**Background**

Schools and robot clubs teach programming on small cars that drive, sense and send back a picture. We sell such kits through dealers and want a new one: a four-wheeled camera car, about 3,000 a year. Pupils drive it from a phone, program it for contests, take it apart and add circuits of their own.

**Goals**

- Drive at 0.5 m/s or more on a smooth floor at nominal voltage.
- Turn round within a lane 400 mm wide, on floors with friction up to 0.8.
- Follow a black line 18 to 20 mm wide. Keep 5 mm clear of the floor.
- Measure distance anywhere in the front half circle, and notice obstacles at both front corners.
- Stream 640 x 480 video over WiFi. By remote control the view covers the front half circle and reaches 45° down straight ahead. A view 20° upward may be set by hand.
- Run on 7.4 V nominal at an average of 12 W, for a 60-minute lesson on one charge.
- Survive reversed cells and stalled wheels.

**Constraints**

- At most 300 x 180 x 250 mm, to fit the dealers' shelf box, and 1.1 kg.
- Power comes from the protected 18650 cells that schools already charge outside their kits, 18.4 mm in diameter and 68 mm long.
- The controller has the Uno header layout, which the courses use.
- Leave a free space of 60 x 90 x 15 mm for the user's own circuit. Users' hardware is M3.
- Indoor use, in dry rooms.
- Factory cost about 45 US dollars, with parts and labour.
- We are a small maker of electronic kits and light plastic parts. Our moulding presses take parts up to 100 mm across. Assembly is by hand, with screwdrivers and spanners.

The designer's answer:

## What the lane and the floor ask of the wheels

The hardest duty is turning in the 400 mm lane. Front steering loses at once: with a 120 mm wheelbase and 30° of lock, the middle of the rear axle runs on a radius of 120 / tan 30° = 208 mm. That circle is already 416 mm across, before any bodywork.

So all four wheels are driven and the car steers by skidding. The farthest point from the middle of the wheelbase is a corner of the outer line sensors, 150 mm away, so the car turns in about 300 mm.

Skidding costs torque. At an estimated 900 g each wheel carries 2.2 N. With the wheels 60 mm ahead of or behind the middle and 66.5 mm to the side, each needs 0.8 x 2.2 N x 60/89.6 x 33 mm = 0.039 N m. At 1.1 kg it would be 0.048 N m.

## Drive within the cost

The cost aim points to the 1:48 toy gearmotor, which gives 0.078 N m at stall on 6 V and 1 A, and to a ready-made L298N driver. The driver loses 1.4 V and 1.15 ohm, and the supply adds 0.27 ohm. Each motor also has a resettable fuse of its own, of up to 2 ohm. With two motors in parallel on each side, a wheel still gets 0.041 N m at 7.4 V and 0.048 N m on full cells. The loss has one benefit: 7.4 − 1.4 = 6.0 V, which is what the motors are made for.

A 66 mm wheel at 200 rpm runs at 0.69 m/s. Allowing for the resistances of driver and supply, I expect about 0.6 m/s. At an estimated 0.2 A the fuse takes another 0.4 of the 6.0 V, which leaves about 0.55 m/s before the motors slow under load.

| Axis | Needed | Available |
|---|---|---|
| Wheel, turning on the spot | 0.039 N m | 0.041 at 7.4 V |
| Camera tilt | 46 g x 39 mm = 0.018 N m | 0.036 steady, 0.15 stall |
| Camera pan | 46 g at 58 mm, to full speed in 0.1 s: 0.014 N m | 0.15 peak |
| Sonar sweep | 13 g near its axis: under 0.001 N m | 0.15 peak |

The wheel hangs on the motor's plastic shaft. With two wheels carrying the whole car, 4.4 N acts 18.5 mm from the start of the shaft's flats. That is 81 N mm. Skidding sideways adds 0.8 x 4.4 N x 33 mm = 116 N mm. Together they put 19 MPa on a section of about 10.4 mm³. Nylon yields at about 50 MPa, but this load reverses with every turn of the wheel, at a notch. The shaft's life has to be tested; if it's short, a metal shaft must come.

## Fitting everything into 300 mm

| Choice | Options | Outcome |
|---|---|---|
| Body | Moulded tub | Far over the 100 mm that our presses take |
| | One flat deck | The user's circuit adds 60 mm to a 268 mm car: 328 mm |
| | Two flat decks | Chosen: the user's circuit goes between them |
| Camera | Beside the WiFi board | Adds about 51 mm: 319 mm |
| | On a tower above it | Chosen: uses height, which we have |
| Distance | Fixed sonars, about 30° each | Six for the half circle |
| | One sonar on a servo | Chosen |

Both decks are cut from one drawing, 256.5 x 130 x 3 mm, and stand 25 mm apart on six posts. Behind the rear motor tabs, 70 x 100 mm stays free, 20 mm high under the battery holder's screws. Spare M3 holes and slots cover the rest.

The decks narrow to 100 mm between the wheels. The motor bolts' heads end 1.1 mm from the wheels' rims, so the wheels can't come much further in.

Each gearmotor is clamped between two tabs that hang by their heads in slots of the lower deck. The tabs' bolt holes are 0.6 mm longer than wide, so the motor is pushed up against the deck before it is bolted, whatever the sheet's true thickness.

## A head among tall neighbours

The pan servo hangs shaft down between two yoke halves, and its case turns with them. That puts no second bearing under the head; the servo's own bushes carry it. The tilt servo lies across the yoke. Its horn sits in the right arm, and a 4 mm pin on the left arm carries the other side.

The webcam sits on an 8 mm ball, held by friction against a rubber pad. It is set by hand 25° up or down, which gives the upward view without another servo.

The sonar stands in front of the webcam, and the antenna to its left. While the sonar points ahead, it hides the middle of the picture from about 30° down; swept to the right, it leaves the middle free, and the controller has to sweep it there whenever the webcam looks 30° or more down ahead, a rule that isn't in the model yet. Both also stand within the webcam's swing, so the controller ends the tilt by heading: 55° down ahead, 90° to the far left and 125° to the far right.

## Line and obstacle sensors

Three line sensors stand 15.5 mm apart under the nose. On a 20 mm line the outer ones are 5.5 mm off its edges, and one of them reaches the line before the middle one leaves it. Their posts leave 7 mm to the floor. Two infrared boards on the front corners are splayed outward by 12°.

## Supply that forgives pupils

Two cells in series feed a plug-on shield, which has a resettable fuse and a MOSFET that blocks reversed cells. A second MOSFET switches everything, so the small slide switch carries only 2 mA. The shield's model doesn't show its circuit yet.

- Servo converter: three stalls at 0.65 A make 1.95 A, of 2 A.
- WiFi and sensor converter: 0.4 + 0.12 + 0.015 + 0.04 + 5 x 0.02 = 0.675 A, of 0.7 A.
- A breaker drops the motors at 3.5 A, or for 20 s once they have averaged 1.7 A over 10 s.
- A resettable fuse on each motor holds 0.3 A and trips at 0.6 A. It is there for a single stalled wheel, which the breaker lets pass.

## Pieces and how they are made

| Piece | Material | Process | What it asks of the shape |
|---|---|---|---|
| Decks, motor tabs, platform, adapter | Acrylic | Laser | Flat parts, slots with 0.4 mm play |
| Hub | ABS | Injection moulding | Slides for the barrel between its flanges |
| Tyre | Natural rubber | Pressed in a mould | Tread segments; stripped warm off the core |
| Tyre liner | Foam | Die cut | A plain strip, curled in |
| Pan base, yokes, cradle | PA6 | Injection moulding | Draft; screw bosses |
| Clip, ball stud | PC | Injection moulding | Ball seat open to the core |
| Webcam shells, caps, rings | ABS | Injection moulding | Halves split through the barrel's axis |
| Shelf | FR4 | Routed | One outline, no bends |
| Controller, shield, sonar carrier | FR4 | Etched boards | Standard 2.54 mm headers |

At 3,000 cars the hubs alone number 12,000, which pays for moulds. The decks, at 6,000, stay with the laser because of their size. Motors, servos, sensors, driver, WiFi board, camera board, posts and screws are bought, the motors with fuse and leads soldered on.

## Leads

Signal leads rise from the shield in one bundle through a cable tie. Motor leads come up through holes in both decks. The head's servo leads and the USB cable hang in loops that pay out as the head moves. Like headers share one pin order. The five line and obstacle sensors have another, so their leads cross two wires at the shield.

## Building and repairing it

1. Hang the tabs in the lower deck, bolt in the motors, and add line sensors and posts.
2. Build the head in its right yoke half, then the tower from the platform down.
3. Fit tower and battery holder to the upper deck, feed the leads up and join the decks.
4. Add controller, driver, shield and plugs.
5. Build, focus and try the webcam on the bench, then fix it with two screws.
6. Fit sonar, antenna and wheels, and last the cells.

Wheels pull off, the boards' signal leads unplug, and the webcam's caps prise off.

## Check against the brief

| Target | Verdict |
|---|---|
| 0.5 m/s | Not shown: the sum's 0.55 at 7.4 V leaves out up to 0.2 A x 6 ohm = 1.2 V in the motors, or 0.14 m/s; to be measured with the driver that the next row calls for |
| Turn in 400 mm, friction 0.8 | Width met by the sum, 300 mm. Torque at 7.4 V is 0.039 of 0.041 N m: the motor fuses add up to 2 ohm to the 6 + 2 x 1.15 + 4 x 0.27 = 9.4 ohm that a motor otherwise sees, and leave 0.078 x 6.0 / 11.4 = 0.041 N m of 0.050; to be tested with the fuses in and at the car's true weight. With head and sonar moving, the other loads' 3.4 − 2.0 = 1.4 A would take 1.4 x 0.27 = 0.4 V more and leave 0.078 x 5.6 / 11.4 = 0.038 N m, too little, so the controller keeps both still while the car turns on the spot. The boards then draw an estimated 0.6 A, which takes 0.2 V and leaves 0.040 N m. That leaves 5.8 − 0.5 x 11.4 = 0.1 V for speed, about 0.01 m/s, so half a turn, 209 mm at the wheels, outlasts the breaker's 8 s. Missed at friction 0.8: a driver with less loss must replace the L298N. Missed on low cells too, below about 1.4 + 0.5 x 11.4 = 7.1 V. The manual must tell pupils to change the cells at 7.1 V, which they read on the upper deck's voltmeter while the car stands; whether a lesson still fits is to be tested |
| Line of 18 to 20 mm | Spacing suits it; sensing at this height to be tested |
| 5 mm floor clearance | Met, 7 mm |
| Distance over the half circle, corner obstacles | Sweep of 180° met; ranges to be tested |
| 640 x 480 video over WiFi | Camera and board rated for it; to be tested |
| View over 180°, 45° down, 20° up | 180° and 28° up met. The head tilts 55° down ahead, but 45° is met only with the sonar swept to the right; otherwise it hides the middle of the picture. The controller has to sweep it there whenever the webcam looks 30° or more down ahead, at the cost of distance readings ahead |
| 60 minutes at 12 W | 2 x 3.7 V x 2.2 Ah = 16.3 Wh, 81 minutes to empty cells. Not shown down to 7.1 V, as an hour takes 12 / 16.3 = 74% of the charge; if that falls short, the new driver must lower the limit. The 12 W is to be tested |
| Reversed cells, stall | Provided for with reversed cells and with all wheels stalled; to be tested. All four draw 4 x 6.0 / 11.4 = 2.1 A at 7.4 V, over the breaker's 1.7 A. A single stalled wheel would draw up to 0.9 A, which the breaker lets pass, and its motor would take 0.9² x 6 = 5 W as heat, so each motor has a resettable fuse of its own, which holds 0.3 A and trips at 0.6 A. By estimate it passes the 0.5 A of a turn for the 8 s that the breaker allows, as it takes up to 3 s to trip even at 1.5 A, with nine times the heat; turn after turn is to be tested. At 7.4 V, with 0.4 V lost to the other motors' current, a stalled motor draws 5.6 / (6 + 1.15 + 0.27 + 2) = 0.6 A, which only just trips the fuse. With both wheels of a side stalled, each draws 5.9 / (6 + 2 + 2 x 1.15 + 2 x 0.27) = 0.54 A, and all four motors about 1.5 A, which the breaker lets pass. Then, or on lower cells, the fuse may not trip, and the motor takes up to 0.6² x 6 = 2.2 W; whether it survives that is to be tested, and the new driver has to lift these currents clear of 0.6 A. At up to 2 ohm the fuse can cost a wheel nearly a fifth of its torque, which the turn's verdict allows for |
| 300 x 180 x 250 mm | Met: 268 x 161 with the USB loop, 229 high with the webcam leaned sideways |
| 1.1 kg | Met by estimate, 900 g |
| 18650 cells, Uno headers | Met: 74 mm inside the holder for cells of 68, and strips in the Uno's places |
| Free space, M3 | Met, 70 x 100 x 20 mm for 60 x 90 x 15 |
| Dry indoor use | Met; it lets the boards stay uncovered |
| 100 mm presses, hand tools | Met: the largest moulding, the tyre, is 66 mm; screws take cross, slotted or 2 mm hexagon screwdrivers, nuts spanners |
| 45 dollars | Not costed, which must be done before release; served by toy gearmotors, a stock driver, one deck drawing and a hand-set neck |

Weak spots that stay open:

- Turning on the spot draws about 2 A, so the breaker stops it after some 8 s, and carpet makes it slow.
- With the webcam set fully forward on its ball, it meets the sonar at an estimated 48°, before the controller's limit of 55°. The servo then stalls, unless the ball slips. The limit must come down to 45°, and the 48° be checked.
- Without wheel encoders the car can't measure how far it has gone. The decks have slots for them.
- Both converters run close to their ratings at peak. The peaks must be measured, and larger converters fitted if they go over.
- Driving that takes more than 0.3 A a motor for long, as on carpet, can trip a motor's fuse. The wheel pulls again once the car has stood and the fuse has cooled.

design.py (build123d, millimetres) builds the pieces and their assembly, and ends with product, the parts list, where each made piece names the folder of its shop programs. Its other words: bodies: what moves as one, the first standing still; joins: how the copies of a body hold; joints: a tree, each at 0 in the pose drawn; after: joints that move first; holds_by: the pair that keeps a setting, or hand, or load; stops: copies that meet at the end of a range; rolls: how it runs on the floor; cables: drawn only; order: each copy with the way it comes from, and how far; show: about six seconds of the product at work; comes_out: pulls right out; along: threaded on before the wire is fixed; in_place: wound, tied or threaded where it sits; yearly: how many are made in a year; spec: the ratings, loads, sizes and flows of such a product; turn: leaves its place by turning; drives: what moves each axis; tools: tool points with their payload. Part 1 of 3:

FILE: design.py
"""Four-wheel camera smart car: skid steering, a pan-tilt webcam, a sweeping sonar, line and obstacle sensors."""
import math

from build123d import *


PAN_ANGLE, SWEEP_ANGLE = -22, -37
WEBCAM_LEAN = (-3, 0, 2)  # as set by hand on its ball
SPOKE_ANGLES = (38, 56)  # front, rear

# Mouldings
DRAFT, ROOT_R, LEAD_IN = 1, 0.6, 0.4
SHUT_OFF = 4  # the lean of an edge beside which the mould's halves shut on each other

# Wheels
TYRE_R, TYRE_W, TYRE_WALL, TYRE_SHOULDER = 33, 26, 2.7, 3.5
TREAD_DEPTH, TREAD_GROOVE, TREAD_BLOCKS, TREAD_KEY, SIPES, SIPE_SLANT = 0.7, 0.9, 24, (3.6, 7.2), 60, 18
RIM_R, RIM_FLANGE, BARREL_R, FLANGE_DRAFT = 26.5, 1.5, 25, 0.15
BEAD_W, BEAD_GRIP, HEEL_W, HEEL_GRIP = 2.4, 0.6, 0.8, 0.04  # a bead is drawn as moulded: its heel seats behind the flange, its toe is stretched on the barrel
SPOKES, SPOKE_TIP, SPOKE_ROOT_R, WINDOW_R = 5, 7, 11.5, 22
SPOKE_TOP, SPOKE_DISH, SPOKE_T = -1.5, 3, 3.4
HUB_CUP_R, HUB_CUP_Z, HUB_BOSS_R, HUB_LENGTH, HUB_STUDS_R = 9, -7, 4.8, 31.5, 6.6
SOCKET_PLAY, CRUSH_R, CRUSH = 0.1, 0.5, 0.15  # six ribs in the socket, drawn as moulded, are crushed by the shaft
LINER_T, LINER_W, LINER_WRAP = 5, 18, 356
WHEELBASE, AXLES_MID, WHEEL_FACE_Y = 120, -1, 79.5

# TT gear motor, 1:48
GEARBOX_W, GEARBOX_T, GEARBOX_X = 22.5, 18.8, (-26, 11.3)
NECK_T, NECK_END, CAN_D, CAN_T, CAN_END, CAP_END = 16.8, -37, 20.2, 15.1, -46.5, -51
SHAFT_D, SHAFT_FLAT, SHAFT_OUT = 5.4, 3.7, 9
BOLT_X, BOLT_PITCH, MOTOR_TAGS = 20.5, 17.5, (-5, 5)
FUSE, FUSE_LEG, FUSE_PITCH, FUSE_SEAT = (7.4, 3.1, 12.7), 0.5, 5.1, 4  # a resettable fuse on each motor's red tag

# Decks; the holes are given for the left half
DECK_T, DECK_GAP, DECK_HALF, WAIST_HALF, DECK_CORNER = 3, 25, 65, 50, 1.5
TAIL_X, TAIL_TAB_X, MID_TAB_X, EAR_X, NOSE_X, NOSE_R = -120, -100, (-19, 18), 94, 136.5, 82
M3_HOLE, M2_HOLE, PILOT = 3.2, 2.2, 1.6
DECK_POSTS = [(-110, 57), (-2, 52), (91, 43)]
NOSE_HOLES_R, NOSE_HOLE_ANGLES = 76, (10, 15.5, 21, 26.5, 32, 37.5)
SPARE_HOLES = [(99, 56), (105, 56), (99, 50), (105, 50), (108, 43), (108, 36), (116, 33), (116, 11), (88, 25), (70, 44), (70, 36), (60, 44),
               (50, 42), (50, 34), (43, 5), (41, 11.5), (34, 9), (27, 36), (27, 20), (18, 14), (18, 30), (36, 36), (10, 59), (-10, 59), (-8, 38),
               (-8, 20), (-27, 22), (-36, 40), (-36, 8), (-47, 33), (-62, 42), (-74, 34), (-82, 42), (-114, 8), (-114, 30), (-114, 46), (-102, 38)]
SPARE_SLOTS = [(100, 43, 8, 0), (99, 36, 8, 0), (110, 25, 11, 0), (85, 12, 9, 0), (53, 4.5, 6, 90), (83, 33, 10, 0), (6, 37, 10, 0),
               (-93, 30, 10, 90), (-22, 41, 9, 0), (-50, 4.5, 6, 90), (-90, 43, 7, 0)]  # x, y, length, angle
CROSS_SLOTS, CROSS_SPAN = (72, -92), 13
CABLE_HOLES = {"nose": (106, 11), "motors": (26, 10), "middle": (-1, 14), "tail": (-74, 10)}  # x, diameter
ENCODER_SLOT, ENCODER_Y = (22, 4), 20
TAB_W, TAB_HEAD, TAB_PLAY, TAB_FOOT = 12, (18, 5), 0.4, 5
TAB_SLOT = 3.8  # the motor is pushed up against the deck, whatever the sheet's thickness, and then bolted
NUT_WINDOW = (TAB_W + TAB_PLAY, 10)  # room for the upper motor nut and its spanner

# Posts and screws
POST_AF, POST_THREAD, STUD, SHORT_POST, MAST_POST = 4.7, 8, 6, 10, 45
HEAD_D, HEAD_H = 5.6, 1.2
PCB_T, PIN_PITCH, PIN, PIN_HOLE, PIN_BAR, PIN_OUT, PIN_TAIL = 1.6, 2.54, 0.64, 1, 2.5, 6, 3
SOCKET_H, PLUG_L, CONTACT_GRIP = 8.5, 14, 0.03  # a spring contact is drawn as a tight hole

# Levels
LOWER_Z = TYRE_R + GEARBOX_W / 2
LOWER_TOP = LOWER_Z + DECK_T
UPPER_Z = LOWER_TOP + DECK_GAP
UPPER_TOP = UPPER_Z + DECK_T
BOARD_Z = UPPER_TOP + SHORT_POST
MOTOR_Y = WAIST_HALF - DECK_T - GEARBOX_T / 2
AXLE_X = {end: AXLES_MID + end * WHEELBASE / 2 for end in (-1, 1)}
TAB_X = {end: x - end * BOLT_X for end, x in AXLE_X.items()}
TAB_YS = (MOTOR_Y - GEARBOX_T / 2 - DECK_T / 2, WAIST_HALF - DECK_T / 2)

# Modules
LINE_X, LINE_PITCH, LINE_BOARD = 124, 15.5, ((-8, 23.5), 14.5)
EYE_AT, EYE_SPLAY, EYE_BOARD = (82.5, 43.5), 12, ((-7.5, 24), 14)
SENSOR_PINS_X, SENSOR_PINS_Z, SENSOR_CHIP = -6, PCB_T + 3.8, (9, 3.8)
DRIVER_X, DRIVER_SIZE, DRIVER_HOLES, DRIVER_HEADER = 98.5, 43, 37, (-19, -7.6)
DRIVER_OUTPUTS, DRIVER_SUPPLY, CLAMP_PITCH, CLAMP_Z = (-6.5, 17.5), (-17.5, 8), 5, PCB_T + 3.5
METER_AT, METER_HOLES = (-2, 47), 26
COLUMNS = [(7.5, 25), (49.5, 12.5)]
WIFI_X, WIFI_Y, WIFI_Z = (3, 53), (-32, 35), UPPER_TOP + DECK_GAP
WIFI_HEADER, CORE_ROWS, USB_X, USB_Z, SMA_AT, SMA_Z = (6, 4), (14, 37), 23, PCB_T + 3.6, (48, 27), PCB_T + 6.8
SMA_D, ANTENNA_LEAN, ANTENNA_L, ANTENNA_ELBOW = 6.35, 20, 44, 24.5  # SMA: 1/4-36 thread
HOLDER_X, HOLDER, HOLDER_FLOOR, HOLDER_SCREW_Y = -97, (41, 77, 21), 2.2, 18
CELL_D, CELL_L, CELL_PITCH = 18.4, 68, 20  # 18650

# Controller and shield, about the controller's middle; the four strips have the Arduino Uno's places
CONTROLLER_AT, CONTROLLER = (-35.5, -1), (54, 70)
CONTROLLER_HOLES = [(-19, -31), (9, -31), (-16.5, 14), (17.5, 14)]
STRIPS = {"high": (24.13, 3.77, 10), "low": (24.13, -20.61, 8), "power": (-24.13, -2.83, 8), "analog": (-24.13, -23.15, 6)}
SHIELD_Y, JACK_NOTCH = (-34, 31), (-12, 21)  # the notch clears the barrel socket
SHIELD_Z = BOARD_Z + PCB_T + SOCKET_H + PIN_BAR
PORTS = {"right eye": (4, -30, 3), "left eye": (16, -24, 3), "right line": (-7, -18, 3), "middle line": (3, -18, 3), "left line": (13, -18, 3),
         "sweep": (-7, -12, 3), "pan": (3, -12, 3), "tilt": (13, -12, 3), "wifi": (-7.5, -24, 4), "sonar": (5, -24, 4), "driver": (9, -6, 6)}
RADIO_AT, DEBUG_AT = (-19, -17), (-7, -30)
TERMINALS = {"battery": (-17, -29.5, 0), "motors": (16, 26.5, 180)}  # x, y, angle
TERMINAL_PITCH, TERMINAL_HOLE, TERMINAL_Z = 3.5, 1.2, 3

# SG90 servo, from the underside of its ears
SERVO_X, SERVO_W, SERVO_Z, SERVO_EARS, EAR_T = (-16.7, 6.1), 12.2, (-15.9, 6.8), 32.3, 2.5
SERVO_MID, EAR_HOLES, SERVO_COLLAR, SERVO_LEAD_Z = sum(SERVO_X) / 2, (-19.2, 8.6), 10.8, -11.9
SPLINE_D, SPLINE_TEETH, SPLINE_TOP = 4.8, 21, 13.8
HORN_TOP, HORN_T, HORN_HUB, HORN_TIP = 14.5, 1.5, 7, 4
CROSS_SCREW, ARM_SCREW, HORN_END = 7, 11.5, 2.5
HORN_HOLE, HORN_PILOT, HORN_BOSS, HORN_BITE = 1.5, 1.1, 3.6, 4.6  # for 1.4 mm screws

# Sonar mast
MAST_AT, SHELF_X, SHELF_HALF, SHELF_T, SHELF_CORNER = (130, 5.5), (98, 135), 19, PCB_T, 7
SHELF_Z = UPPER_TOP + MAST_POST + SHORT_POST
SWEEP_X = 108
CARRIER, CARRIER_T, CARRIER_SOCKET, CARRIER_HEADER = (28, 33), 1.2, (7, 0), (-10, -5)
SONAR, SONAR_CAN, SONAR_CAN_Y = (45, 20), (16, 12), 13

# Camera tower
PLATFORM_X, PLATFORM_HALF, PLATFORM_NOSE, PLATFORM_HOLE = (2.5, 54), 31, (7, 18), 2.4
PLATFORM_Z = WIFI_Z + PCB_T + DECK_GAP
PAN_X, BASE, BASE_HOLES, BASE_SINK = 31, (31, 36, 3.2), (23.6, 28.6), 1.6
CUP_R, CUP_H, CUP_WALL, CUP_FLOOR, FLOOR_T = 11.5, 12, 1.5, 5.2, 1.8
YOKE_Z = PLATFORM_Z + DECK_T + CUP_FLOOR + HORN_TOP
YOKE_X, COLLAR_HALF, COLLAR_Z, YOKE_SCREWS = (-23, 12.5), 9.5, (-4.2, 5.4), [(-19.9, 2.7), (9.4, 2.7)]
SHOULDER_Y, SHOULDER_Z = 7.5, 4.1  # where the shoulder leaves the collar's top, and its side
YOKE_GAP, SEAT_PLAY = 0.3, 0.2  # the halves stay apart, so that their screws squeeze the servo
DOWEL_D, DOWEL_L, DOWEL_PLAY = 3.7, 1.6, 0.1  # a hollow dowel round each screw locates the left half in the right
ARM_T, RIGHT_ARM_Y, LEFT_ARM_Y, ARM_Z, ARM_END_R = 2.5, 14, 16.2, 9.5, 5.5
TILT_X, TILT_Z, TILT_SERVO_Y, PIVOT_D = 19, 23.5, -2.5, 4
CRADLE_X, CRADLE_HALF, CRADLE_Z, CRADLE_T, CRADLE_TOP = (-28, 12), 15.8, 6.3, 1.8, 13.5
CRADLE_WALL_X, LUG, PIVOT_LUG_T = (-24, -2), (4.6, 4), 2
ADAPTER_X, ADAPTER_HALF, ADAPTER_T = (-24.5, 12), 20.5, 2.5
CLIP_X, CLIP_HALF, CLIP_TOP, CLIP_WALL, CLIP_LIP, CLIP_SKIRT, CLIP_HOOK = (-32, 15.5), 24.5, 5.2, 2.2, -10, -0.5, -7
CLIP_BOLT, CLIP_SCREW, CLIP_CORNER = (7, 16.5), (-20, 10), 3
CLIP_NOTCH = (6.5, 31.2)  # between the rear hooks, at the lip's level: deep, wide
BALL_X, BALL_Z, BALL_D, BALL_MOUTH, STEM_D, STEM_COLLAR = -2, 5.4, 8, 6.5, 3.8, 5.6
STEM_KEY, KEY_GRIP, BALL_CORE = 5.2, 0.04, 3  # the shells squeeze a square on the neck, given across its corners; the ball is cored
PAD_T = 2.2  # the ball presses 0.5 into it

# Webcam, about the middle of its barrel
WEBCAM_Z, SHELL_R, SHELL_WALL, SHELL_HALF, SPIGOT_R, SPIGOT_L = 18, 12.2, 1.5, 19.5, 9.8, 3
SNOUT_R, SNOUT_X, LENS_X, FOCUS_R, FOCUS_L, FOCUS_RIBS = 10.1, 14.5, 20, 8.8, 4.5, 30
LENS_THREAD, LENS_PITCH, LENS_D, LENS_GLASS = 12, 0.5, 14, 9  # M12 x 0.5 board lens: its head and its holder's tube are 14 across
LENS_BACK, LENS_HOLDER_L, FOCUS_X = 5, 11, SNOUT_X + LENS_PITCH  # one turn in, the ring stops on the snout
MIC_Y, USB_CABLE = -11.5, 3.3
SHELL_SCREW_Y, WELL_FLOOR, SENSOR_BOARD, LENS_SCREWS, GUIDE_Y = 14.5, 1.2, (34, 16, 1.2), 18, 12
CAMERA_PLUG, CAMERA_PLUG_AT, CAMERA_PLUG_IN = (2, 5, 5), (-2.7, -7, -4.8), 3  # JST SH, 4 poles: thick, long, wide
BUSH_HOLE, BUSH_SEAT, BUSH_BARB, BUSH_L = 6.4, 9.6, 0.5, 6  # the cable's hole passes its small plug
CAP_R, CAP_L, CAP_EYE_R, RING_L, GLUE_GAP = 11, 7, 9, 6.6, 0.14
CAP_BARB, CAP_LEDGE, CAP_WINDOW = 0.55, 1.3, 4  # a barb on each half spigot snaps into a window of the cap, under its ring
BARB_BACK, BARB_LAND = 0.45, 0.15  # the barb's back slopes, so that the cap can be prised off
TIE_AT, BUNDLE_D = (-21, -13, 146), 11.5

# The head's travel. Tilt counts down from level. The sonar and the aerial stand within the webcam's swing, so the controller
# ends the tilt by the pan's heading (0 ahead, positive to the left): from each heading on, the tilt beside it holds at any sweep.
TILT_RANGE, NECK_PITCH, NECK_ROLL = (-3, 125), 25, 10
TILT_LIMITS = [(-90, TILT_RANGE[1]), (-60, 55), (50, 90)]

UP = (Align.CENTER, Align.CENTER, Align.MIN)
CUT = Mode.SUBTRACT
SIDES = (-1, 1)


def about(size, middle=0):
    return middle - size / 2, middle + size / 2


def mirrored(points):
    return [(x, side * y) for x, y in points for side in SIDES]


def polar(r, angle):
    return r * math.cos(math.radians(angle)), r * math.sin(math.radians(angle))


def slope(height, angle=DRAFT):
    return abs(height) * math.tan(math.radians(angle))


def pins(count):
    return [(k - (count - 1) / 2) * PIN_PITCH for k in range(count)]


def block(x, y, z, mode=Mode.ADD):
    """A box between the limits x, y and z."""
    with Locations((sum(x) / 2, sum(y) / 2, sum(z) / 2)):
        Box(abs(x[1] - x[0]), abs(y[1] - y[0]), abs(z[1] - z[0]), mode=mode)


def rod(d, start, end, mode=Mode.ADD, taper=0):
    """A round bar from start to end; taper is what its radius loses on the way."""
    way = Vector(end) - Vector(start)
    with Locations(Plane(start, z_dir=way).location):
        if taper:
            Cone(d / 2, d / 2 - taper, way.length, align=UP, mode=mode)
        else:
            Cylinder(d / 2, way.length, align=UP, mode=mode)


def outline(plane, points, radius=0):
    with BuildSketch(plane) as sketch:
        Polygon(*points, align=None)
        if radius:
            fillet(sketch.vertices(), radius)
    return sketch.sketch


def panel(plane, u, v, radius=0):
    return outline(plane, [(u[0], v[0]), (u[1], v[0]), (u[1], v[1]), (u[0], v[1])], radius)


def corners(sketch, *points):
    return [min(sketch.vertices(), key=lambda v: math.dist((v.X, v.Y), point)) for point in points]


def drill(d, places, z=(-1, 4)):
    for x, y in places:
        rod(d, (x, y, z[0]), (x, y, z[1]), CUT)


# ---------------------------------------------------------------- plates

def make_deck():
    nose_centre = NOSE_X - NOSE_R
    ear_tip = nose_centre + math.sqrt(NOSE_R ** 2 - DECK_HALF ** 2)
    module_holes = [*DECK_POSTS, *COLUMNS, MAST_AT, EYE_AT, (LINE_X, LINE_PITCH),
                    *[(x, DRIVER_HOLES / 2) for x in about(DRIVER_HOLES, DRIVER_X)],
                    *[(x, METER_AT[1]) for x in about(METER_HOLES, METER_AT[0])],
                    (HOLDER_X, HOLDER_SCREW_Y),
                    *[(CONTROLLER_AT[0] + x, CONTROLLER_AT[1] + y) for x, y in CONTROLLER_HOLES]]
    with BuildPart() as deck:
        with BuildSketch() as plan:
            with BuildLine():
                side = Polyline((ear_tip, DECK_HALF), (EAR_X, DECK_HALF), (EAR_X, WAIST_HALF), (MID_TAB_X[1], WAIST_HALF), (MID_TAB_X[1], DECK_HALF),
                                (MID_TAB_X[0], DECK_HALF), (MID_TAB_X[0], WAIST_HALF), (TAIL_TAB_X, WAIST_HALF), (TAIL_TAB_X, DECK_HALF), (TAIL_X, DECK_HALF))
                mirror(side, Plane.XZ)
                Line((TAIL_X, -DECK_HALF), (TAIL_X, DECK_HALF))
                ThreePointArc((ear_tip, -DECK_HALF), (NOSE_X, 0), (ear_tip, DECK_HALF))
            make_face()
            fillet(plan.vertices().filter_by_position(Axis.X, TAIL_X, EAR_X), DECK_CORNER)
            for x in TAB_X.values():
                with Locations(mirrored([(x, y) for y in TAB_YS])):
                    Rectangle(TAB_W + TAB_PLAY, DECK_T + TAB_PLAY, mode=CUT)
                with Locations(mirrored([(x, TAB_YS[0] - DECK_T / 2 - NUT_WINDOW[1] / 2)])):
                    Rectangle(*NUT_WINDOW, mode=CUT)
            with Locations(mirrored([(x, ENCODER_Y) for x in AXLE_X.values()])):  # for slotted discs and their light gates
                Rectangle(*ENCODER_SLOT, mode=CUT)
            with Locations(mirrored([(x, ENCODER_Y + 3) for x in AXLE_X.values()])):
                Rectangle(6, 8, mode=CUT)
            with Locations([(x, 0) for x in CROSS_SLOTS]):
                SlotOverall(CROSS_SPAN, M3_HOLE, mode=CUT)
                SlotOverall(CROSS_SPAN, M3_HOLE, rotation=90, mode=CUT)
            for x, y, length, angle in SPARE_SLOTS:
                with Locations(mirrored([(x, y)])):
                    SlotOverall(length, M3_HOLE, rotation=angle, mode=CUT)
            for x, d in CABLE_HOLES.values():
                with Locations((x, 0)):
                    Circle(d / 2, mode=CUT)
            nose_holes = [(nose_centre + polar(NOSE_HOLES_R, a)[0], polar(NOSE_HOLES_R, a)[1]) for a in NOSE_HOLE_ANGLES]
            with Locations((LINE_X, 0), *mirrored(module_holes + nose_holes + SPARE_HOLES)):
                Circle(M3_HOLE / 2, mode=CUT)
        extrude(amount=DECK_T)
    return deck.part


def make_motor_tab():
    """Hangs by its head in a slot of the lower deck; y = 0 is the axle's height."""
    foot = -BOLT_PITCH / 2 - TAB_FOOT
    shoulder = LOWER_TOP - TYRE_R
    with BuildPart() as tab:
        with BuildSketch() as shape:
            add(panel(Plane.XY, about(TAB_W), (foot, shoulder + 2), 1.5))
            add(panel(Plane.XY, about(TAB_HEAD[0]), (shoulder, shoulder + TAB_HEAD[1])))
            fillet(shape.vertices().group_by(Axis.Y)[-1], 1)
            with GridLocations(0, BOLT_PITCH, 1, 2):
                SlotOverall(TAB_SLOT, M3_HOLE, rotation=90, mode=CUT)
        extrude(amount=DECK_T)
    return tab.part


def make_platform():
    rear, front = (x - PAN_X for x in PLATFORM_X)
    step, nose = front - PLATFORM_NOSE[0], PLATFORM_NOSE[1]
    half = [(front, nose), (step, nose), (step, PLATFORM_HALF), (rear, PLATFORM_HALF)]
    with BuildPart() as platform:
        with BuildSketch():
            add(outline(Plane.XY, half + [(x, -y) for x, y in half[::-1]], 1.5))
            with Locations(mirrored([(x - PAN_X, y) for x, y in COLUMNS])):
                Circle(M3_HOLE / 2, mode=CUT)
            with GridLocations(*BASE_HOLES, 2, 2):
                Circle(PLATFORM_HOLE / 2, mode=CUT)
            Circle(4, mode=CUT)  # reaches the pan horn's screw
        extrude(amount=DECK_T)
    return platform.part


def make_shelf():
    """The SG90's seat is open to the rear, so that the servo slides in with its lead under the shelf"""
    rear, front = (x - SWEEP_X for x in SHELF_X)
    seat_x, seat_y = SERVO_W / 2 + SEAT_PLAY, (SERVO_X[1] - SERVO_X[0]) / 2 + SEAT_PLAY
    half = [(front, SHELF_HALF - SHELF_CORNER), (front - SHELF_CORNER, SHELF_HALF), (rear, SHELF_HALF), (rear, seat_y), (seat_x, seat_y)]
    with BuildPart() as shelf:
        with BuildSketch() as plan:
            Polygon(*half, *[(x, -y) for x, y in half[::-1]], align=None)
            fillet(corners(plan, *mirrored(half[:-1])), 2)
            fillet(corners(plan, *mirrored(half[-1:])), 0.8)
            with Locations([(0, x - SERVO_MID) for x in EAR_HOLES]):
                Circle(M2_HOLE / 2, mode=CUT)
            with Locations(mirrored([(MAST_AT[0] - SWEEP_X, MAST_AT[1])])):
                Circle(M3_HOLE / 2, mode=CUT)
        extrude(amount=SHELF_T)
    return shelf.part


def make_adapter():
    with BuildPart() as adapter:
        with BuildSketch():
            add(panel(Plane.XY, ADAPTER_X, about(2 * ADAPTER_HALF), 1))
            with Locations(mirrored([CLIP_BOLT, CLIP_SCREW])):
                Circle(M3_HOLE / 2, mode=CUT)
        extrude(amount=ADAPTER_T)
    return adapter.part


# ---------------------------------------------------------------- wheel

def make_hub():
    """z = 0 is the rim's outer face. A flange at each end holds the tyre; the inner one has a lead-in."""
    edge = SPOKE_TOP - SPOKE_DISH
    socket_floor = SHAFT_OUT - 1 - HUB_LENGTH
    with BuildPart() as hub:
        with BuildSketch(Plane.XZ) as section:
            Polygon((0, -2.5), (HUB_BOSS_R, -2.5), (HUB_BOSS_R + 0.2, HUB_CUP_Z), (HUB_CUP_R - 0.8, HUB_CUP_Z), (HUB_CUP_R, SPOKE_TOP), (SPOKE_ROOT_R, SPOKE_TOP),
                    (WINDOW_R + 1.1, edge), (WINDOW_R + 1.5, -1), (WINDOW_R + 2.5, -0.8), (WINDOW_R + 2.7, 0), (RIM_R - 0.4, 0), (RIM_R, -0.5),
                    (RIM_R, FLANGE_DRAFT - RIM_FLANGE), (BARREL_R, -RIM_FLANGE), (BARREL_R, RIM_FLANGE - TYRE_W), (RIM_R, RIM_FLANGE - FLANGE_DRAFT - TYRE_W),
                    (RIM_R, 0.7 - TYRE_W), (RIM_R - 1, -TYRE_W), (WINDOW_R + 1.1, -TYRE_W), (WINDOW_R + 0.7, edge - SPOKE_T),
                    (SPOKE_ROOT_R - 0.4, SPOKE_TOP - SPOKE_T), (HUB_CUP_R + 1.1, HUB_CUP_Z - 2), (HUB_BOSS_R + 0.1, HUB_CUP_Z - 2),
                    (HUB_BOSS_R - 0.2, -HUB_LENGTH), (0, -HUB_LENGTH), align=None)
            fillet(section.vertices().filter_by_position(Axis.Y, -2.6, SPOKE_TOP).filter_by_position(Axis.X, 1, HUB_CUP_R), 0.8)
            fillet(corners(section, (HUB_BOSS_R, HUB_CUP_Z), (HUB_CUP_R - 0.8, HUB_CUP_Z), (HUB_BOSS_R, HUB_CUP_Z - 2), (WINDOW_R + 1.1, edge)), ROOT_R)
        revolve(axis=Axis.Z)
        with BuildSketch(Plane.XY.offset(edge - SPOKE_T - 0.5)) as windows:
            Circle(WINDOW_R)
            tip = math.degrees(math.asin(SPOKE_TIP / 2 / WINDOW_R))
            star = [polar(r, 360 * k / SPOKES + a) for k in range(SPOKES) for r, a in ((WINDOW_R + 0.5, -tip), (WINDOW_R + 0.5, tip), (SPOKE_ROOT_R, 180 / SPOKES))]
            Polygon(*star, align=None, mode=CUT)
            fillet(windows.vertices().filter_by(lambda v: math.hypot(v.X, v.Y) < SPOKE_ROOT_R + 1), 3)
            fillet(windows.vertices().filter_by(lambda v: math.hypot(v.X, v.Y) > WINDOW_R - 0.1), 0.8)
        extrude(amount=9, taper=-2, mode=CUT)
        with Locations((0, 0, SPOKE_TOP - 0.1)), PolarLocations(14, SPOKES):  # a dimple on each spoke
            Sphere(0.9, mode=CUT)
        with PolarLocations(HUB_STUDS_R, SPOKES, 180 / SPOKES):  # mock wheel studs in the cup
            rod(1.4, (0, 0, HUB_CUP_Z), (0, 0, HUB_CUP_Z + 2), taper=0.15)
        with BuildSketch(Plane.XY.offset(socket_floor)):  # TT motor shaft
            Circle((SHAFT_D + SOCKET_PLAY) / 2)
            Rectangle(SHAFT_FLAT + SOCKET_PLAY, 2 * SHAFT_D, mode=Mode.INTERSECT)
        extrude(amount=1 - SHAFT_OUT, taper=-0.6, mode=CUT)
        for x, y in mirrored([(0, SHAFT_D / 2 + CRUSH_R - CRUSH), *[(side * (SHAFT_FLAT / 2 + CRUSH_R - CRUSH), 1) for side in SIDES]]):
            rod(2 * CRUSH_R, (x, y, socket_floor), (x, y, 1 - HUB_LENGTH), taper=CRUSH)
        rod(SHAFT_D + 0.6, (0, 0, -HUB_LENGTH), (0, 0, 1.2 - HUB_LENGTH), CUT, 1.3)
        rod(3.4, (0, 0, socket_floor), (0, 0, -4.5), CUT, 0.2)  # cores the boss
    return hub.part


def make_tyre():
    half, inside = TYRE_W / 2, TYRE_W / 2 - TYRE_WALL
    heel, land, bead, rim = half - RIM_FLANGE, BARREL_R - HEEL_GRIP, BARREL_R - BEAD_GRIP, RIM_R + 0.02
    side_wall = [(TYRE_R, half), (rim, half), (rim, heel + FLANGE_DRAFT), (land, heel), (land, heel - HEEL_W), (bead, heel - HEEL_W - BEAD_GRIP),
                 (bead, heel - BEAD_W), (BARREL_R + 0.8, heel - BEAD_W), (RIM_R + 0.5, inside), (TYRE_R - TYRE_WALL, inside)]
    pitch, (near, far), deep = 360 / TREAD_BLOCKS, TREAD_KEY, 2 * TREAD_DEPTH
    dash = math.pi * TYRE_R / TREAD_BLOCKS + TREAD_GROOVE + 0.4
    floor, mouth = TYRE_SHOULDER - TREAD_DEPTH + 0.1, TYRE_SHOULDER + 1
    with BuildPart() as sipe:  # a drafted groove round the shoulder
        revolve(outline(Plane.XY.rotated((0, 15, 0)), [(floor, -0.35), (mouth, -1), (mouth, 1), (floor, 0.35)]), -Axis.Y, 110)
    with BuildPart() as tyre:
        with BuildSketch(Plane.XZ) as section:
            Polygon(*side_wall, *[(r, -z) for r, z in side_wall[::-1]], align=None)
            fillet(section.vertices().group_by(Axis.X)[-1], TYRE_SHOULDER)
            fillet(corners(section, *mirrored(side_wall[-1:])), 1)
            with Locations((TYRE_R, 0)):
                Rectangle(deep, 0.6, mode=CUT)
        revolve(axis=Axis.Z)
        for side in SIDES:  # a key pattern on each side of the middle groove, with a cut to it from each inner bend
            start = side * pitch / 4
            for z, angle in ((near, start), (far, start + pitch / 2)):
                with PolarLocations(TYRE_R, TREAD_BLOCKS, angle), Locations((0, 0, side * z)):
                    Box(deep, dash, TREAD_GROOVE, mode=CUT)
            with PolarLocations(TYRE_R, 2 * TREAD_BLOCKS, start + pitch / 4), Locations((0, 0, side * (near + far) / 2)):
                Box(deep - 0.2, TREAD_GROOVE, far - near, mode=CUT)
            with PolarLocations(TYRE_R, TREAD_BLOCKS, start), Locations((0, 0, side * near / 2)):
                Box(deep - 0.2, TREAD_GROOVE, near, mode=CUT)
            with PolarLocations(TYRE_R - TYRE_SHOULDER, SIPES), Locations(Location((0, 0, side * (half - TYRE_SHOULDER)), (90 - side * 90 + SIPE_SLANT, 0, 0))):
                add(sipe.part, mode=CUT)
    return tyre.part


def make_tyre_liner():
    """A foam strip that backs the tread"""
    with BuildPart() as liner:
        revolve(panel(Plane.XZ, (BARREL_R, BARREL_R + LINER_T), about(LINER_W)), Axis.Z, LINER_WRAP)
    return liner.part


# ---------------------------------------------------------------- pan-tilt mouldings

def make_pan_base():
    length, width, plate = BASE
    bore = CUP_R - CUP_WALL
    with BuildPart() as base:
        extrude(panel(Plane.XY, about(length), about(width), 3), plate, taper=2 * DRAFT)
        fillet(base.edges().group_by(Axis.Z)[-1], 0.6)
        rod(2 * CUP_R + 0.3, (0, 0, plate), (0, 0, CUP_H), taper=slope(CUP_H - plate))
        rod(2 * bore, (0, 0, CUP_H), (0, 0, CUP_FLOOR), CUT, slope(CUP_H - CUP_FLOOR))
        rod(2 * bore, (0, 0, 0), (0, 0, CUP_FLOOR - FLOOR_T), CUT, 0.2)  # cored from below
        fillet(base.edges().filter_by(GeomType.CIRCLE).filter_by(lambda e: e.radius > bore - 1).filter_by_position(Axis.Z, 1, CUP_FLOOR), ROOT_R)
        with Locations(Location((0, 0, CUP_FLOOR), (0, 0, PAN_ANGLE))), PolarLocations(5.4, 4, 45):  # pegs that key the cross horn
            Cone(1.1, 1, HORN_T, align=UP)
        drill(5, [(0, 0)], (0, CUP_FLOOR))
        with Locations((0, 0, CUP_FLOOR)), PolarLocations(CROSS_SCREW, 4, PAN_ANGLE):  # the horn's screws
            rod(HORN_BOSS, (0, 0, -1), (0, 0, -HORN_BITE), taper=0.1)
            rod(HORN_PILOT, (0, 0, 0), (0, 0, -HORN_BITE), CUT)
        with Locations((0, 0, plate)), GridLocations(*BASE_HOLES, 2, 2):
            CounterBoreHole(M2_HOLE / 2, 2.2, BASE_SINK)
    return base.part


def collar_section(arm_y):
    """Collar and sloping shoulder of a yoke half, in y and z; the first and last corners face the other half."""
    (low, high), joint = COLLAR_Z, YOKE_GAP / 2
    return [(-joint, high), (-SHOULDER_Y, high + slope(SHOULDER_Y - joint, SHUT_OFF)), (-arm_y, ARM_Z + 1), (-arm_y - ARM_T, ARM_Z + 1), (-arm_y - ARM_T, ARM_Z),
            (-COLLAR_HALF, SHOULDER_Z), (-COLLAR_HALF, low + slope(COLLAR_HALF - joint, SHUT_OFF)), (-joint, low)]


def yoke_half(arm_y):
    """Lies on -y; z = 0 is the seat of the pan servo's ears."""
    rear, front = YOKE_X
    knee = TILT_X - ARM_SCREW - HORN_END
    with BuildPart() as half:
        extrude(outline(Plane.YZ, collar_section(arm_y)), -rear, both=True)
        extrude(panel(Plane.XZ, YOKE_X, (-TILT_Z, TILT_Z)), arm_y + ARM_T, taper=DRAFT, mode=Mode.INTERSECT)
        with BuildSketch(Plane.XZ.offset(arm_y)):
            inset = slope(arm_y + ARM_T)
            Polygon((rear + inset, ARM_Z + 0.5), (front - inset, ARM_Z + 0.5), (front - inset, TILT_Z), (knee - 1.5, TILT_Z + 2.5), align=None)
            add(horn_outline(Plane.XY.shift_origin((TILT_X, TILT_Z, 0)), [180], ARM_SCREW, ARM_END_R - HORN_HUB / 2))
            add(outline(Plane.XY, [(-12, ARM_Z + 1.5), (front - 5.5, ARM_Z + 1.5), (front - 5.5, TILT_Z - 4), (knee - 2.5, TILT_Z - 4)], 0.8), mode=CUT)
        extrude(amount=ARM_T)
        for x in (-12, 2):  # ribs under the shoulder
            extrude(outline(Plane.YZ.offset(x), [(0.5 - COLLAR_HALF, 1), (0.5 - COLLAR_HALF, 5.5), (-COLLAR_HALF - 3, 6.8)]), 0.6, both=True)
        floor = Plane.XZ.offset(SERVO_W / 2)
        extrude(panel(floor, about(SERVO_X[1] - SERVO_X[0] + SEAT_PLAY, SERVO_MID), (COLLAR_Z[0] - 1, COLLAR_Z[1] + 1)), -SERVO_W / 2, taper=-DRAFT, mode=CUT)  # SG90 case
        extrude(panel(floor, about(SERVO_EARS + 2 * SEAT_PLAY, SERVO_MID), (-EAR_T - SEAT_PLAY, 0)), -SERVO_W / 2, taper=-DRAFT, mode=CUT)  # its ears
        mouth = Plane.XZ.offset(YOKE_GAP / 2 + LEAD_IN)
        extrude(panel(mouth, about(SERVO_X[1] - SERVO_X[0] + 2 * SEAT_PLAY - 0.1, SERVO_MID), (COLLAR_Z[0] - 1, COLLAR_Z[1] + 1)), -LEAD_IN - 0.1, taper=-45, mode=CUT)
        extrude(panel(mouth, about(SERVO_EARS, SERVO_MID), (-EAR_T - SEAT_PLAY, 0)), -LEAD_IN - 0.1, taper=-40, mode=CUT)
    return half.part


def make_right_yoke():
    face = HORN_TOP - TILT_SERVO_Y
    boss_end = HORN_T + HORN_BITE - face
    with BuildPart() as yoke:
        add(yoke_half(RIGHT_ARM_Y))
        extrude(horn_outline(Plane((TILT_X, -RIGHT_ARM_Y - ARM_T, TILT_Z), (1, 0, 0), (0, -1, 0)), [180], ARM_SCREW, 1.3), 0.8)
        extrude(horn_outline(Plane((TILT_X, HORN_T - face, TILT_Z), (1, 0, 0), (0, -1, 0)), [180], ARM_SCREW, 0.1), 3, mode=CUT)
        loft([horn_outline(Plane((TILT_X, -face - out, TILT_Z), (1, 0, 0), (0, -1, 0)), [180], ARM_SCREW, 0.05 + out) for out in (0, LEAD_IN)], ruled=True, mode=CUT)
        rod(HORN_BOSS, (TILT_X - ARM_SCREW, -RIGHT_ARM_Y, TILT_Z), (TILT_X - ARM_SCREW, boss_end, TILT_Z), taper=0.1)
        for x, d in ((TILT_X, HORN_HUB + 0.2), (TILT_X - ARM_SCREW, HORN_PILOT)):
            rod(d, (x, boss_end, TILT_Z), (x, -face, TILT_Z), CUT)
        for x, z in YOKE_SCREWS:
            rod(PILOT + 0.1, (x, 0, z), (x, 1.5 - COLLAR_HALF, z), CUT, 0.08)
            rod(DOWEL_D + DOWEL_PLAY, (x, 0, z), (x, -DOWEL_L - 0.1, z), CUT, slope(DOWEL_L))
    return yoke.part


def make_left_yoke():
    with BuildPart() as yoke:
        add(yoke_half(LEFT_ARM_Y).mirror(Plane.XZ))
        rod(PIVOT_D, (TILT_X, LEFT_ARM_Y, TILT_Z), (TILT_X, CRADLE_HALF - PIVOT_LUG_T, TILT_Z))
        chamfer(yoke.edges().filter_by(GeomType.CIRCLE).filter_by(lambda e: abs(e.radius - PIVOT_D / 2) < 0.01).sort_by(Axis.Y)[0], 0.3)
        for x, z in YOKE_SCREWS:
            nose = YOKE_GAP / 2 - DOWEL_L
            rod(DOWEL_D, (x, YOKE_GAP / 2, z), (x, nose + LEAD_IN, z), taper=slope(DOWEL_L))
            rod(DOWEL_D - 2 * slope(DOWEL_L), (x, nose + LEAD_IN, z), (x, nose, z), taper=LEAD_IN - 0.1)
            rod(M2_HOLE, (x, nose, z), (x, COLLAR_HALF, z), CUT, -0.1)
            rod(4, (x, COLLAR_HALF - 2.5, z), (x, LEFT_ARM_Y, z), CUT, -0.1)
    return yoke.part


def make_cradle():
    """The origin lies on the tilt axis."""
    top, lug_w, lug_t = CRADLE_Z + CRADLE_T, *LUG
    under = Plane.XY.offset(CRADLE_Z)
    with BuildPart() as cradle:
        extrude(panel(under, CRADLE_X, about(2 * CRADLE_HALF), 2), CRADLE_T)
        for y in about(2 * CRADLE_HALF - 2.4):
            extrude(panel(Plane.XY.offset(top), CRADLE_WALL_X, about(1.8, y)), CRADLE_TOP - top, taper=DRAFT)
        extrude(panel(Plane.XY.offset(top), (CRADLE_X[1] - 2, CRADLE_X[1] - 0.4), about(7)), 3, taper=DRAFT)
        for x, y in mirrored([CLIP_SCREW]):
            rod(5.4, (x, y, top), (x, y, CRADLE_TOP), taper=slope(CRADLE_TOP - top))
            rod(2.3, (x, y, CRADLE_Z), (x, y, CRADLE_TOP), CUT)
        for x in EAR_HOLES:
            extrude(panel(under, about(lug_w, x), (TILT_SERVO_Y - 0.04, TILT_SERVO_Y + lug_t)), -CRADLE_Z - 2.6, taper=DRAFT / 2)
            rod(PILOT, (x, TILT_SERVO_Y - 1, 0), (x, TILT_SERVO_Y + lug_t, 0), CUT)
        with BuildPart():  # pivot eye
            with BuildSketch(Plane.XZ.offset(-CRADLE_HALF)):
                with BuildLine():
                    eye = CenterArc((0, 0), PIVOT_D + 0.5, 215, 135)
                    Polyline(eye @ 1, (6.5, CRADLE_Z), (-11, CRADLE_Z), eye @ 0)
                make_face()
                Circle(PIVOT_D / 2 + 0.1, mode=CUT)
            extrude(amount=PIVOT_LUG_T)
            extrude(panel(under, CRADLE_X, (CRADLE_HALF - PIVOT_LUG_T, CRADLE_HALF)), -2 * CRADLE_Z, taper=DRAFT / 2, mode=Mode.INTERSECT)
        rod(PIVOT_D + 2 * LEAD_IN + 0.2, (0, CRADLE_HALF, 0), (0, CRADLE_HALF - LEAD_IN - 0.1, 0), CUT, LEAD_IN + 0.1)
    return cradle.part


def clip_body(inset):
    """The clip's drafted tray, made smaller by inset."""
    with BuildPart() as tray:
        extrude(panel(Plane.XY.offset(CLIP_LIP), (CLIP_X[0] + inset, CLIP_X[1] - inset), about(2 * (CLIP_HALF - inset))), CLIP_TOP - inset - CLIP_LIP, taper=DRAFT)
        fillet(tray.edges().group_by(Axis.Z)[-1].sort_by(Axis.X)[0], 8 - inset)
        fillet(tray.edges().group_by(Axis.Z)[-1].sort_by(Axis.X)[-1], 3 - inset)
    return tray.part


def clip_hem():
    """The lower edge of the clip's sides in x and z, from the rear hooks to the front lip."""
    rear, front = CLIP_X
    return [(rear - 1, CLIP_HOOK), (rear + 5.5, CLIP_HOOK), (rear + 7, CLIP_SKIRT), (front - 4, CLIP_SKIRT), (front - 3, CLIP_LIP)]


def clip_corners(reach):
    """What is taken off the lip to round its two lower corners, in y and z."""
    y, z = CLIP_HALF - CLIP_CORNER, CLIP_LIP + CLIP_CORNER
    with BuildSketch(Plane.YZ) as scrap:
        for side in SIDES:
            add(panel(Plane.XY, (side * y, side * reach), (-reach, z)))
        with Locations([(side * y, z) for side in SIDES]):
            Circle(CLIP_CORNER, mode=CUT)
    return scrap.sketch


def clip_notch():
    """Parts the two rear hooks, and widens upward."""
    deep, wide = CLIP_NOTCH
    with BuildPart() as notch:
        extrude(panel(Plane.XY.offset(CLIP_LIP), (CLIP_X[0] - 2, CLIP_X[0] + deep), about(wide)), CLIP_TOP - CLIP_LIP, taper=-SHUT_OFF)
    return notch.part


def make_clip():
    """z = 0 is the adapter's upper face."""
    under, r = CLIP_TOP - CLIP_WALL, BALL_D / 2
    mouth = BALL_Z + math.sqrt(r ** 2 - (BALL_MOUTH / 2) ** 2)
    with BuildPart() as clip:
        add(clip_body(0))
        add(clip_body(CLIP_WALL), mode=CUT)
        extrude(outline(Plane.XZ, clip_hem() + [(CLIP_X[1] - 3, CLIP_LIP - 1), (CLIP_X[0] - 1, CLIP_LIP - 1)]), CLIP_HALF + 1, both=True, mode=CUT)
        extrude(clip_corners(CLIP_HALF + 1), CLIP_X[1] + 1, dir=(1, 0, 0), mode=CUT)
        add(clip_notch(), mode=CUT)
        for x, y in mirrored([CLIP_BOLT, CLIP_SCREW]):
            rod(6.4, (x, y, under + 0.5), (x, y, 0), taper=0.1)
            rod(M3_HOLE + 0.2, (x, y, 0), (x, y, CLIP_TOP), CUT, 0.1)
        rod(BALL_D + 3.4, (BALL_X, 0, under), (BALL_X, 0, 0), taper=0.1)
        fillet(clip.edges().filter_by(GeomType.CIRCLE).filter_by(lambda e: e.radius > 3).filter_by_position(Axis.Z, under - 0.01, under + 0.01), ROOT_R)
        rod(16, (BALL_X, 0, CLIP_TOP), (BALL_X, 0, mouth + 0.8), taper=3.3)
        rod(BALL_D + 0.3, (BALL_X, 0, 0), (BALL_X, 0, BALL_Z), CUT, 0.15)
        with Locations((BALL_X, 0, BALL_Z)):
            Sphere(r, arc_size1=0, align=UP, mode=CUT)
        rod(BALL_MOUTH, (BALL_X, 0, mouth), (BALL_X, 0, mouth + 0.8), CUT, -0.5)
    return clip.part


# ---------------------------------------------------------------- webcam

def stud_collars():
    """The heights between which the shells' wall lies; the ball's centre is the origin."""
    return WEBCAM_Z - SHELL_R, WEBCAM_Z - math.sqrt((SHELL_R - SHELL_WALL) ** 2 - (STEM_COLLAR / 2) ** 2)


def stem_key(z, across):
    return outline(Plane.XY.offset(z), [polar(across / 2, 90 * k) for k in range(4)])


def make_ball_stud():
    neck, collar, (seat, head) = STEM_D / 2, STEM_COLLAR / 2, stud_collars()
    root = (neck, math.sqrt((BALL_D / 2) ** 2 - neck ** 2))
    with BuildPart() as stud:
        with BuildSketch(Plane.XZ) as section:
            with BuildLine():
                ThreePointArc((0, -BALL_D / 2), (BALL_D / 2, 0), root)
                Polyline(root, (neck, seat - 1.1), (collar, seat - 0.7), (collar, seat), (0, seat), (0, -BALL_D / 2))
            make_face()
            fillet(corners(section, root), ROOT_R)
        revolve(axis=Axis.Z)
        extrude(stem_key(seat, STEM_KEY), head - seat)
        rod(STEM_COLLAR, (0, 0, head), (0, 0, head + 1))
        rod(STEM_COLLAR, (0, 0, head + 1), (0, 0, head + 1.3), taper=1)
        rod(BALL_CORE, (0, 0, -BALL_D / 2), (0, 0, 1.8), CUT, 0.3)
    return stud.part


def shell_half():
    """Half a barrel on +x, with a spigot at each end."""
    bore, end = SHELL_R - SHELL_WALL, SHELL_HALF + SPIGOT_L
    wall = [(SHELL_R, SHELL_HALF - 0.2), (SPIGOT_R, SHELL_HALF), (SPIGOT_R, end), (SPIGOT_R - 1.2, end + 0.1), (SPIGOT_R - 1.2, SHELL_HALF - 1.2), (bore, SHELL_HALF - 2)]
    with BuildPart() as half:
        with BuildSketch() as section:
            Polygon(*wall, *[(r, -y) for r, y in wall[::-1]], align=None)
            fillet(corners(section, *mirrored(wall[-1:])), ROOT_R)
        revolve(axis=Axis.Y)
        split(bisect_by=Plane.YZ)
        ledge, tip = SHELL_HALF + CAP_LEDGE, SPIGOT_R + CAP_BARB
        crest = ledge + BARB_BACK
        barb = [(SPIGOT_R - 0.4, ledge), (SPIGOT_R, ledge), (tip, crest), (tip, crest + BARB_LAND), (SPIGOT_R, end), (SPIGOT_R - 0.4, end)]
        for side in SIDES:
            extrude(outline(Plane.XY, [(r, side * y) for r, y in barb]), CAP_WINDOW / 2 - 0.5, both=True)
        extrude(stem_key(0, STEM_KEY - KEY_GRIP), -SHELL_R - 1, mode=CUT)
    return half.part


def make_front_shell():
    bore, edge = SHELL_R - SHELL_WALL, SENSOR_BOARD[1] / 2
    with BuildPart() as shell:
        add(shell_half())
        with BuildPart() as snout:
            rod(2 * SNOUT_R, (4, 0, 0), (SNOUT_X, 0, 0), taper=slope(SNOUT_X - 4))
            fillet(snout.edges().sort_by(Axis.X)[-1], 1)
            rod(2 * bore, (0, -SHELL_HALF, 0), (0, SHELL_HALF, 0), CUT)
        rod(LENS_D + 1.4, (0, 0, 0), (SNOUT_X, 0, 0), CUT, 0.3)
        with Locations(at(SHELL_R + 0.2, MIC_Y, 0, AHEAD)):
            CounterSinkHole(0.6, 1.3, SHELL_R / 2, 90)
        for y, side in mirrored([(y, 1) for y in about(2 * GUIDE_Y)]):  # ribs that locate the board and the rear shell
            rib = [(-2, edge + 0.5), (-1.4, edge + 0.15), (7.6, edge), (4, bore), (0, bore + 0.5), (0, bore - 0.05), (-1.4, bore - 0.2), (-2, bore - 0.7)]
            with BuildPart():
                extrude(outline(Plane.XZ.offset(-y), [(x, side * z) for x, z in rib]), 1, both=True)
                extrude(panel(Plane.YZ.offset(-2), about(1, y), about(2 * SHELL_R)), SHELL_R, taper=-DRAFT, mode=Mode.INTERSECT)
        for y in about(2 * SHELL_SCREW_Y):
            rod(4.2, (bore + 0.3, y, 0), (0, y, 0), taper=slope(bore))
            rod(PILOT + 0.1, (0, y, 0), (bore - 2, y, 0), CUT, 0.09)
    return shell.part


def make_rear_shell():
    bore, board = SHELL_R - SHELL_WALL, SENSOR_BOARD[2]
    with BuildPart() as shell:
        add(shell_half().mirror(Plane.YZ))
        for y in about(2 * SHELL_SCREW_Y):
            rod(6.6, (-bore - 0.3, y, 0), (-board, y, 0), taper=slope(bore))
            rod(4.4, (-SHELL_R, y, 0), (-board - WELL_FLOOR, y, 0), CUT, slope(bore))
            rod(M2_HOLE, (-SHELL_R, y, 0), (0, y, 0), CUT)
        rod(BUSH_HOLE + 3, (-BUSH_SEAT, 0, 0), (-SHELL_R - 0.2, 0, 0), taper=slope(SHELL_R - BUSH_SEAT))
        rod(BUSH_HOLE, (0, 0, 0), (-SHELL_R - 0.2, 0, 0), CUT)
        rod(BUSH_HOLE + 2 * LEAD_IN, (-SHELL_R - 0.2, 0, 0), (LEAD_IN - SHELL_R - 0.1, 0, 0), CUT, LEAD_IN + 0.1)
    return shell.part

def cap_windows():
    """Open to the cap's outer end, so that no slide is needed."""
    with BuildPart() as windows:
        for side in SIDES:
            extrude(panel(Plane.XY.offset(CAP_LEDGE), (side * (SPIGOT_R - 0.5), side * (SHELL_R + 1)), about(CAP_WINDOW)), CAP_L, dir=(0, 0, 1), taper=-DRAFT)
    return windows.part


def make_end_cap():
    """Snaps on the shells' spigots, and is prised off to open the webcam."""
    with BuildPart() as cap:
        revolve(outline(Plane.XZ, [(SPIGOT_R + 0.5, 0), (SHELL_R, 0), (SHELL_R - 0.03, 1), (CAP_R, 1), (CAP_R, 3.2), (CAP_R - 0.2, CAP_L - 1.2), (CAP_EYE_R - 0.1, CAP_L - 1.2),
                                   (CAP_EYE_R - 0.2, CAP_L), (0, CAP_L), (0, CAP_L - 1.4), (CAP_EYE_R - 1.4, CAP_L - 1.4), (CAP_EYE_R - 1.1, CAP_L - 2.4),
                                   (SPIGOT_R - 0.3, CAP_L - 2.4), (SPIGOT_R + 0.04, SPIGOT_L), (SPIGOT_R + 0.08, 0.6)]), Axis.Z)
        add(cap_windows(), mode=CUT)
    return cap.part


def make_end_ring():
    with BuildPart() as ring:
        with BuildSketch(Plane.XZ) as section:
            Polygon((CAP_R + 0.3, 0), (SHELL_R, 0), (SHELL_R - slope(RING_L), RING_L), (CAP_EYE_R + 0.2, RING_L), (CAP_EYE_R, CAP_L - 2.1),
                    (CAP_R, CAP_L - 2.1), (CAP_R + GLUE_GAP, 2.2), (CAP_R + GLUE_GAP, 0.3), align=None)
            fillet(section.vertices().group_by(Axis.Y)[-1].sort_by(Axis.X)[-1], 2)
        revolve(axis=Axis.Z)
    return ring.part


def make_focus_ring():
    with BuildPart() as ring:
        rod(2 * FOCUS_R, (0, 0, 0), (0, 0, FOCUS_L), taper=0.3)
        with Locations((0, 0, 1)), PolarLocations(FOCUS_R, FOCUS_RIBS):  # grip flutes
            Cone(0.4, 0.65, FOCUS_L, align=UP, mode=CUT)
        rod(LENS_D + 2 * GLUE_GAP, (0, 0, 0), (0, 0, FOCUS_L), CUT, slope(FOCUS_L) * 0.6)
    return ring.part


def make_camera_board():
    width, height, t = SENSOR_BOARD
    with BuildPart() as board:
        block((-t, 0), about(width), about(height))
        block((-t - 1, -t), (4.5, 10), (2, 7))  # USB chip
        block((0, 0.8), about(5), about(5))  # image sensor
        (thick, _, wide), (x, y, z) = CAMERA_PLUG, CAMERA_PLUG_AT
        block((-t, 2 * x + t), (y - 1.2, y + CAMERA_PLUG_IN), about(wide + 1, z))  # cable socket
        block(about(thick - CONTACT_GRIP, x), (y, y + CAMERA_PLUG_IN), about(wide - CONTACT_GRIP, z), CUT)
        block((2 * x + t, x), (y, y + CAMERA_PLUG_IN), about(1.2, z), CUT)  # its keyway
        rod(4, (0, MIC_Y + 0.3, 4), (2, MIC_Y + 0.3, 4))  # microphone
        for d, pitch in ((M2_HOLE, 2 * SHELL_SCREW_Y), (PILOT, LENS_SCREWS)):
            for y in about(pitch):
                rod(d, (-t, y, 0), (0, y, 0), CUT)
    return board.part


def make_lens_holder():
    with BuildPart() as holder:
        block((0, 3), about(LENS_D), about(LENS_D))
        for y in about(LENS_SCREWS):  # the holder's ears, with their screws
            rod(3.4, (0, y, 0), (3, y, 0))
            block((0, 3), (0, y), about(3.4))
            rod(PILOT, (0, y, 0), (-SENSOR_BOARD[2], y, 0))
            rod(3, (-SENSOR_BOARD[2], y, 0), (-SENSOR_BOARD[2] - 1, y, 0))
        rod(LENS_D, (3, 0, 0), (LENS_HOLDER_L, 0, 0))
        rod(LENS_THREAD, (0, 0, 0), (LENS_HOLDER_L, 0, 0), CUT)
    return holder.part


def make_lens_barrel():
    """Screws in its holder to focus, turned by the ring."""
    with BuildPart() as barrel:
        rod(LENS_THREAD, (LENS_BACK, 0, 0), (FOCUS_X, 0, 0))
        rod(LENS_D, (FOCUS_X, 0, 0), (LENS_X, 0, 0))
        chamfer(barrel.edges().sort_by(Axis.X)[-1], LEAD_IN)
        rod(LENS_GLASS + 1, (LENS_X, 0, 0), (LENS_X - 2, 0, 0), CUT, 1)
        rod(LENS_GLASS, (LENS_X - 3, 0, 0), (LENS_X - 2, 0, 0), CUT)  # seat of the front lens
        rod(LENS_GLASS - 3, (LENS_BACK, 0, 0), (LENS_X - 3, 0, 0), CUT)
    return barrel.part


def make_lens_glass():
    with BuildPart() as glass:
        rod(LENS_GLASS - 1.2, (LENS_X - 2, 0, 0), (LENS_X - 1.2, 0, 0))
        fillet(glass.edges().sort_by(Axis.X)[-1], 0.6)
        rod(LENS_GLASS, (LENS_X - 3, 0, 0), (LENS_X - 2, 0, 0))
    return glass.part


def make_camera_plug():
    thick, length, wide = CAMERA_PLUG
    with BuildPart() as part:
        block(about(thick), (0, length), about(wide))
        block((-thick / 2 - 0.4, 0), (0, length), about(1))  # key
        block(about(thick - 1), (length - 1, length), about(wide - 1), CUT)
    return part.part


def make_cable_bush():
    """Moulded on the USB cable; it snaps into the rear shell and takes a pull off the board's socket"""
    bore, neck, wall = USB_CABLE / 2, BUSH_HOLE / 2, SHELL_R + 0.2
    with BuildPart() as bush:
        revolve(outline(Plane.XY, [(1.6 - BUSH_SEAT, bore), (1.6 - BUSH_SEAT, neck - 0.4), (0.3 - BUSH_SEAT, neck + BUSH_BARB), (-BUSH_SEAT, neck + BUSH_BARB),
                                   (-BUSH_SEAT, neck), (-wall, neck), (-wall, neck + 1), (-wall - 1.2, neck + 1), (-wall - 1.2, bore + 1.1),
                                   (-wall - BUSH_L, bore + 0.5), (-wall - BUSH_L, bore)]), Axis.X)
    return bush.part


# ---------------------------------------------------------------- circuit boards

def strip_holes():
    return [(x, y + step) for x, y, count in STRIPS.values() for step in pins(count)]


def make_controller():
    """Its parts and tracks lie under the shield"""
    with BuildPart() as board:
        extrude(panel(Plane.XY, about(CONTROLLER[0]), about(CONTROLLER[1]), 1.5), PCB_T)
        drill(M3_HOLE, CONTROLLER_HOLES)
        drill(PIN_HOLE, strip_holes())
    return board.part


def make_shield():
    (rear, front), (right, left), (x, y) = about(CONTROLLER[0]), SHIELD_Y, JACK_NOTCH
    with BuildPart() as board:
        extrude(outline(Plane.XY, [(rear, right), (front, right), (front, left), (x, left), (x, y), (rear, y)], 1.5), PCB_T)
        drill(PIN_HOLE, strip_holes())
        drill(PIN_HOLE, [(x + step, y) for x, y, count in PORTS.values() for step in pins(count)])
        drill(PIN_HOLE, [(RADIO_AT[0], RADIO_AT[1] + step) for step in pins(4)])
        drill(PIN_HOLE, [(DEBUG_AT[0] + step, DEBUG_AT[1]) for step in pins(4)])
        drill(TERMINAL_HOLE, [(x + step, y) for x, y, _ in TERMINALS.values() for step in about(TERMINAL_PITCH)])
    return board.part


def make_sonar_carrier():
    with BuildPart() as board:
        extrude(panel(Plane.XY, about(CARRIER[0]), about(CARRIER[1]), 1.5), CARRIER_T)
        drill(5, [(0, 0)])
        drill(HORN_HOLE, mirrored([(0, ARM_SCREW)]))
        drill(PIN_HOLE, [(x, y + step) for x, y in (CARRIER_SOCKET, CARRIER_HEADER) for step in pins(4)])
    return board.part


# ---------------------------------------------------------------- bought: gear motor (shaft along z, can at -x)

def flatted(x, d, t):
    with BuildSketch(Plane.YZ.offset(x)) as section:
        Circle(d / 2)
        Rectangle(d, t, mode=Mode.INTERSECT)
    return section.sketch
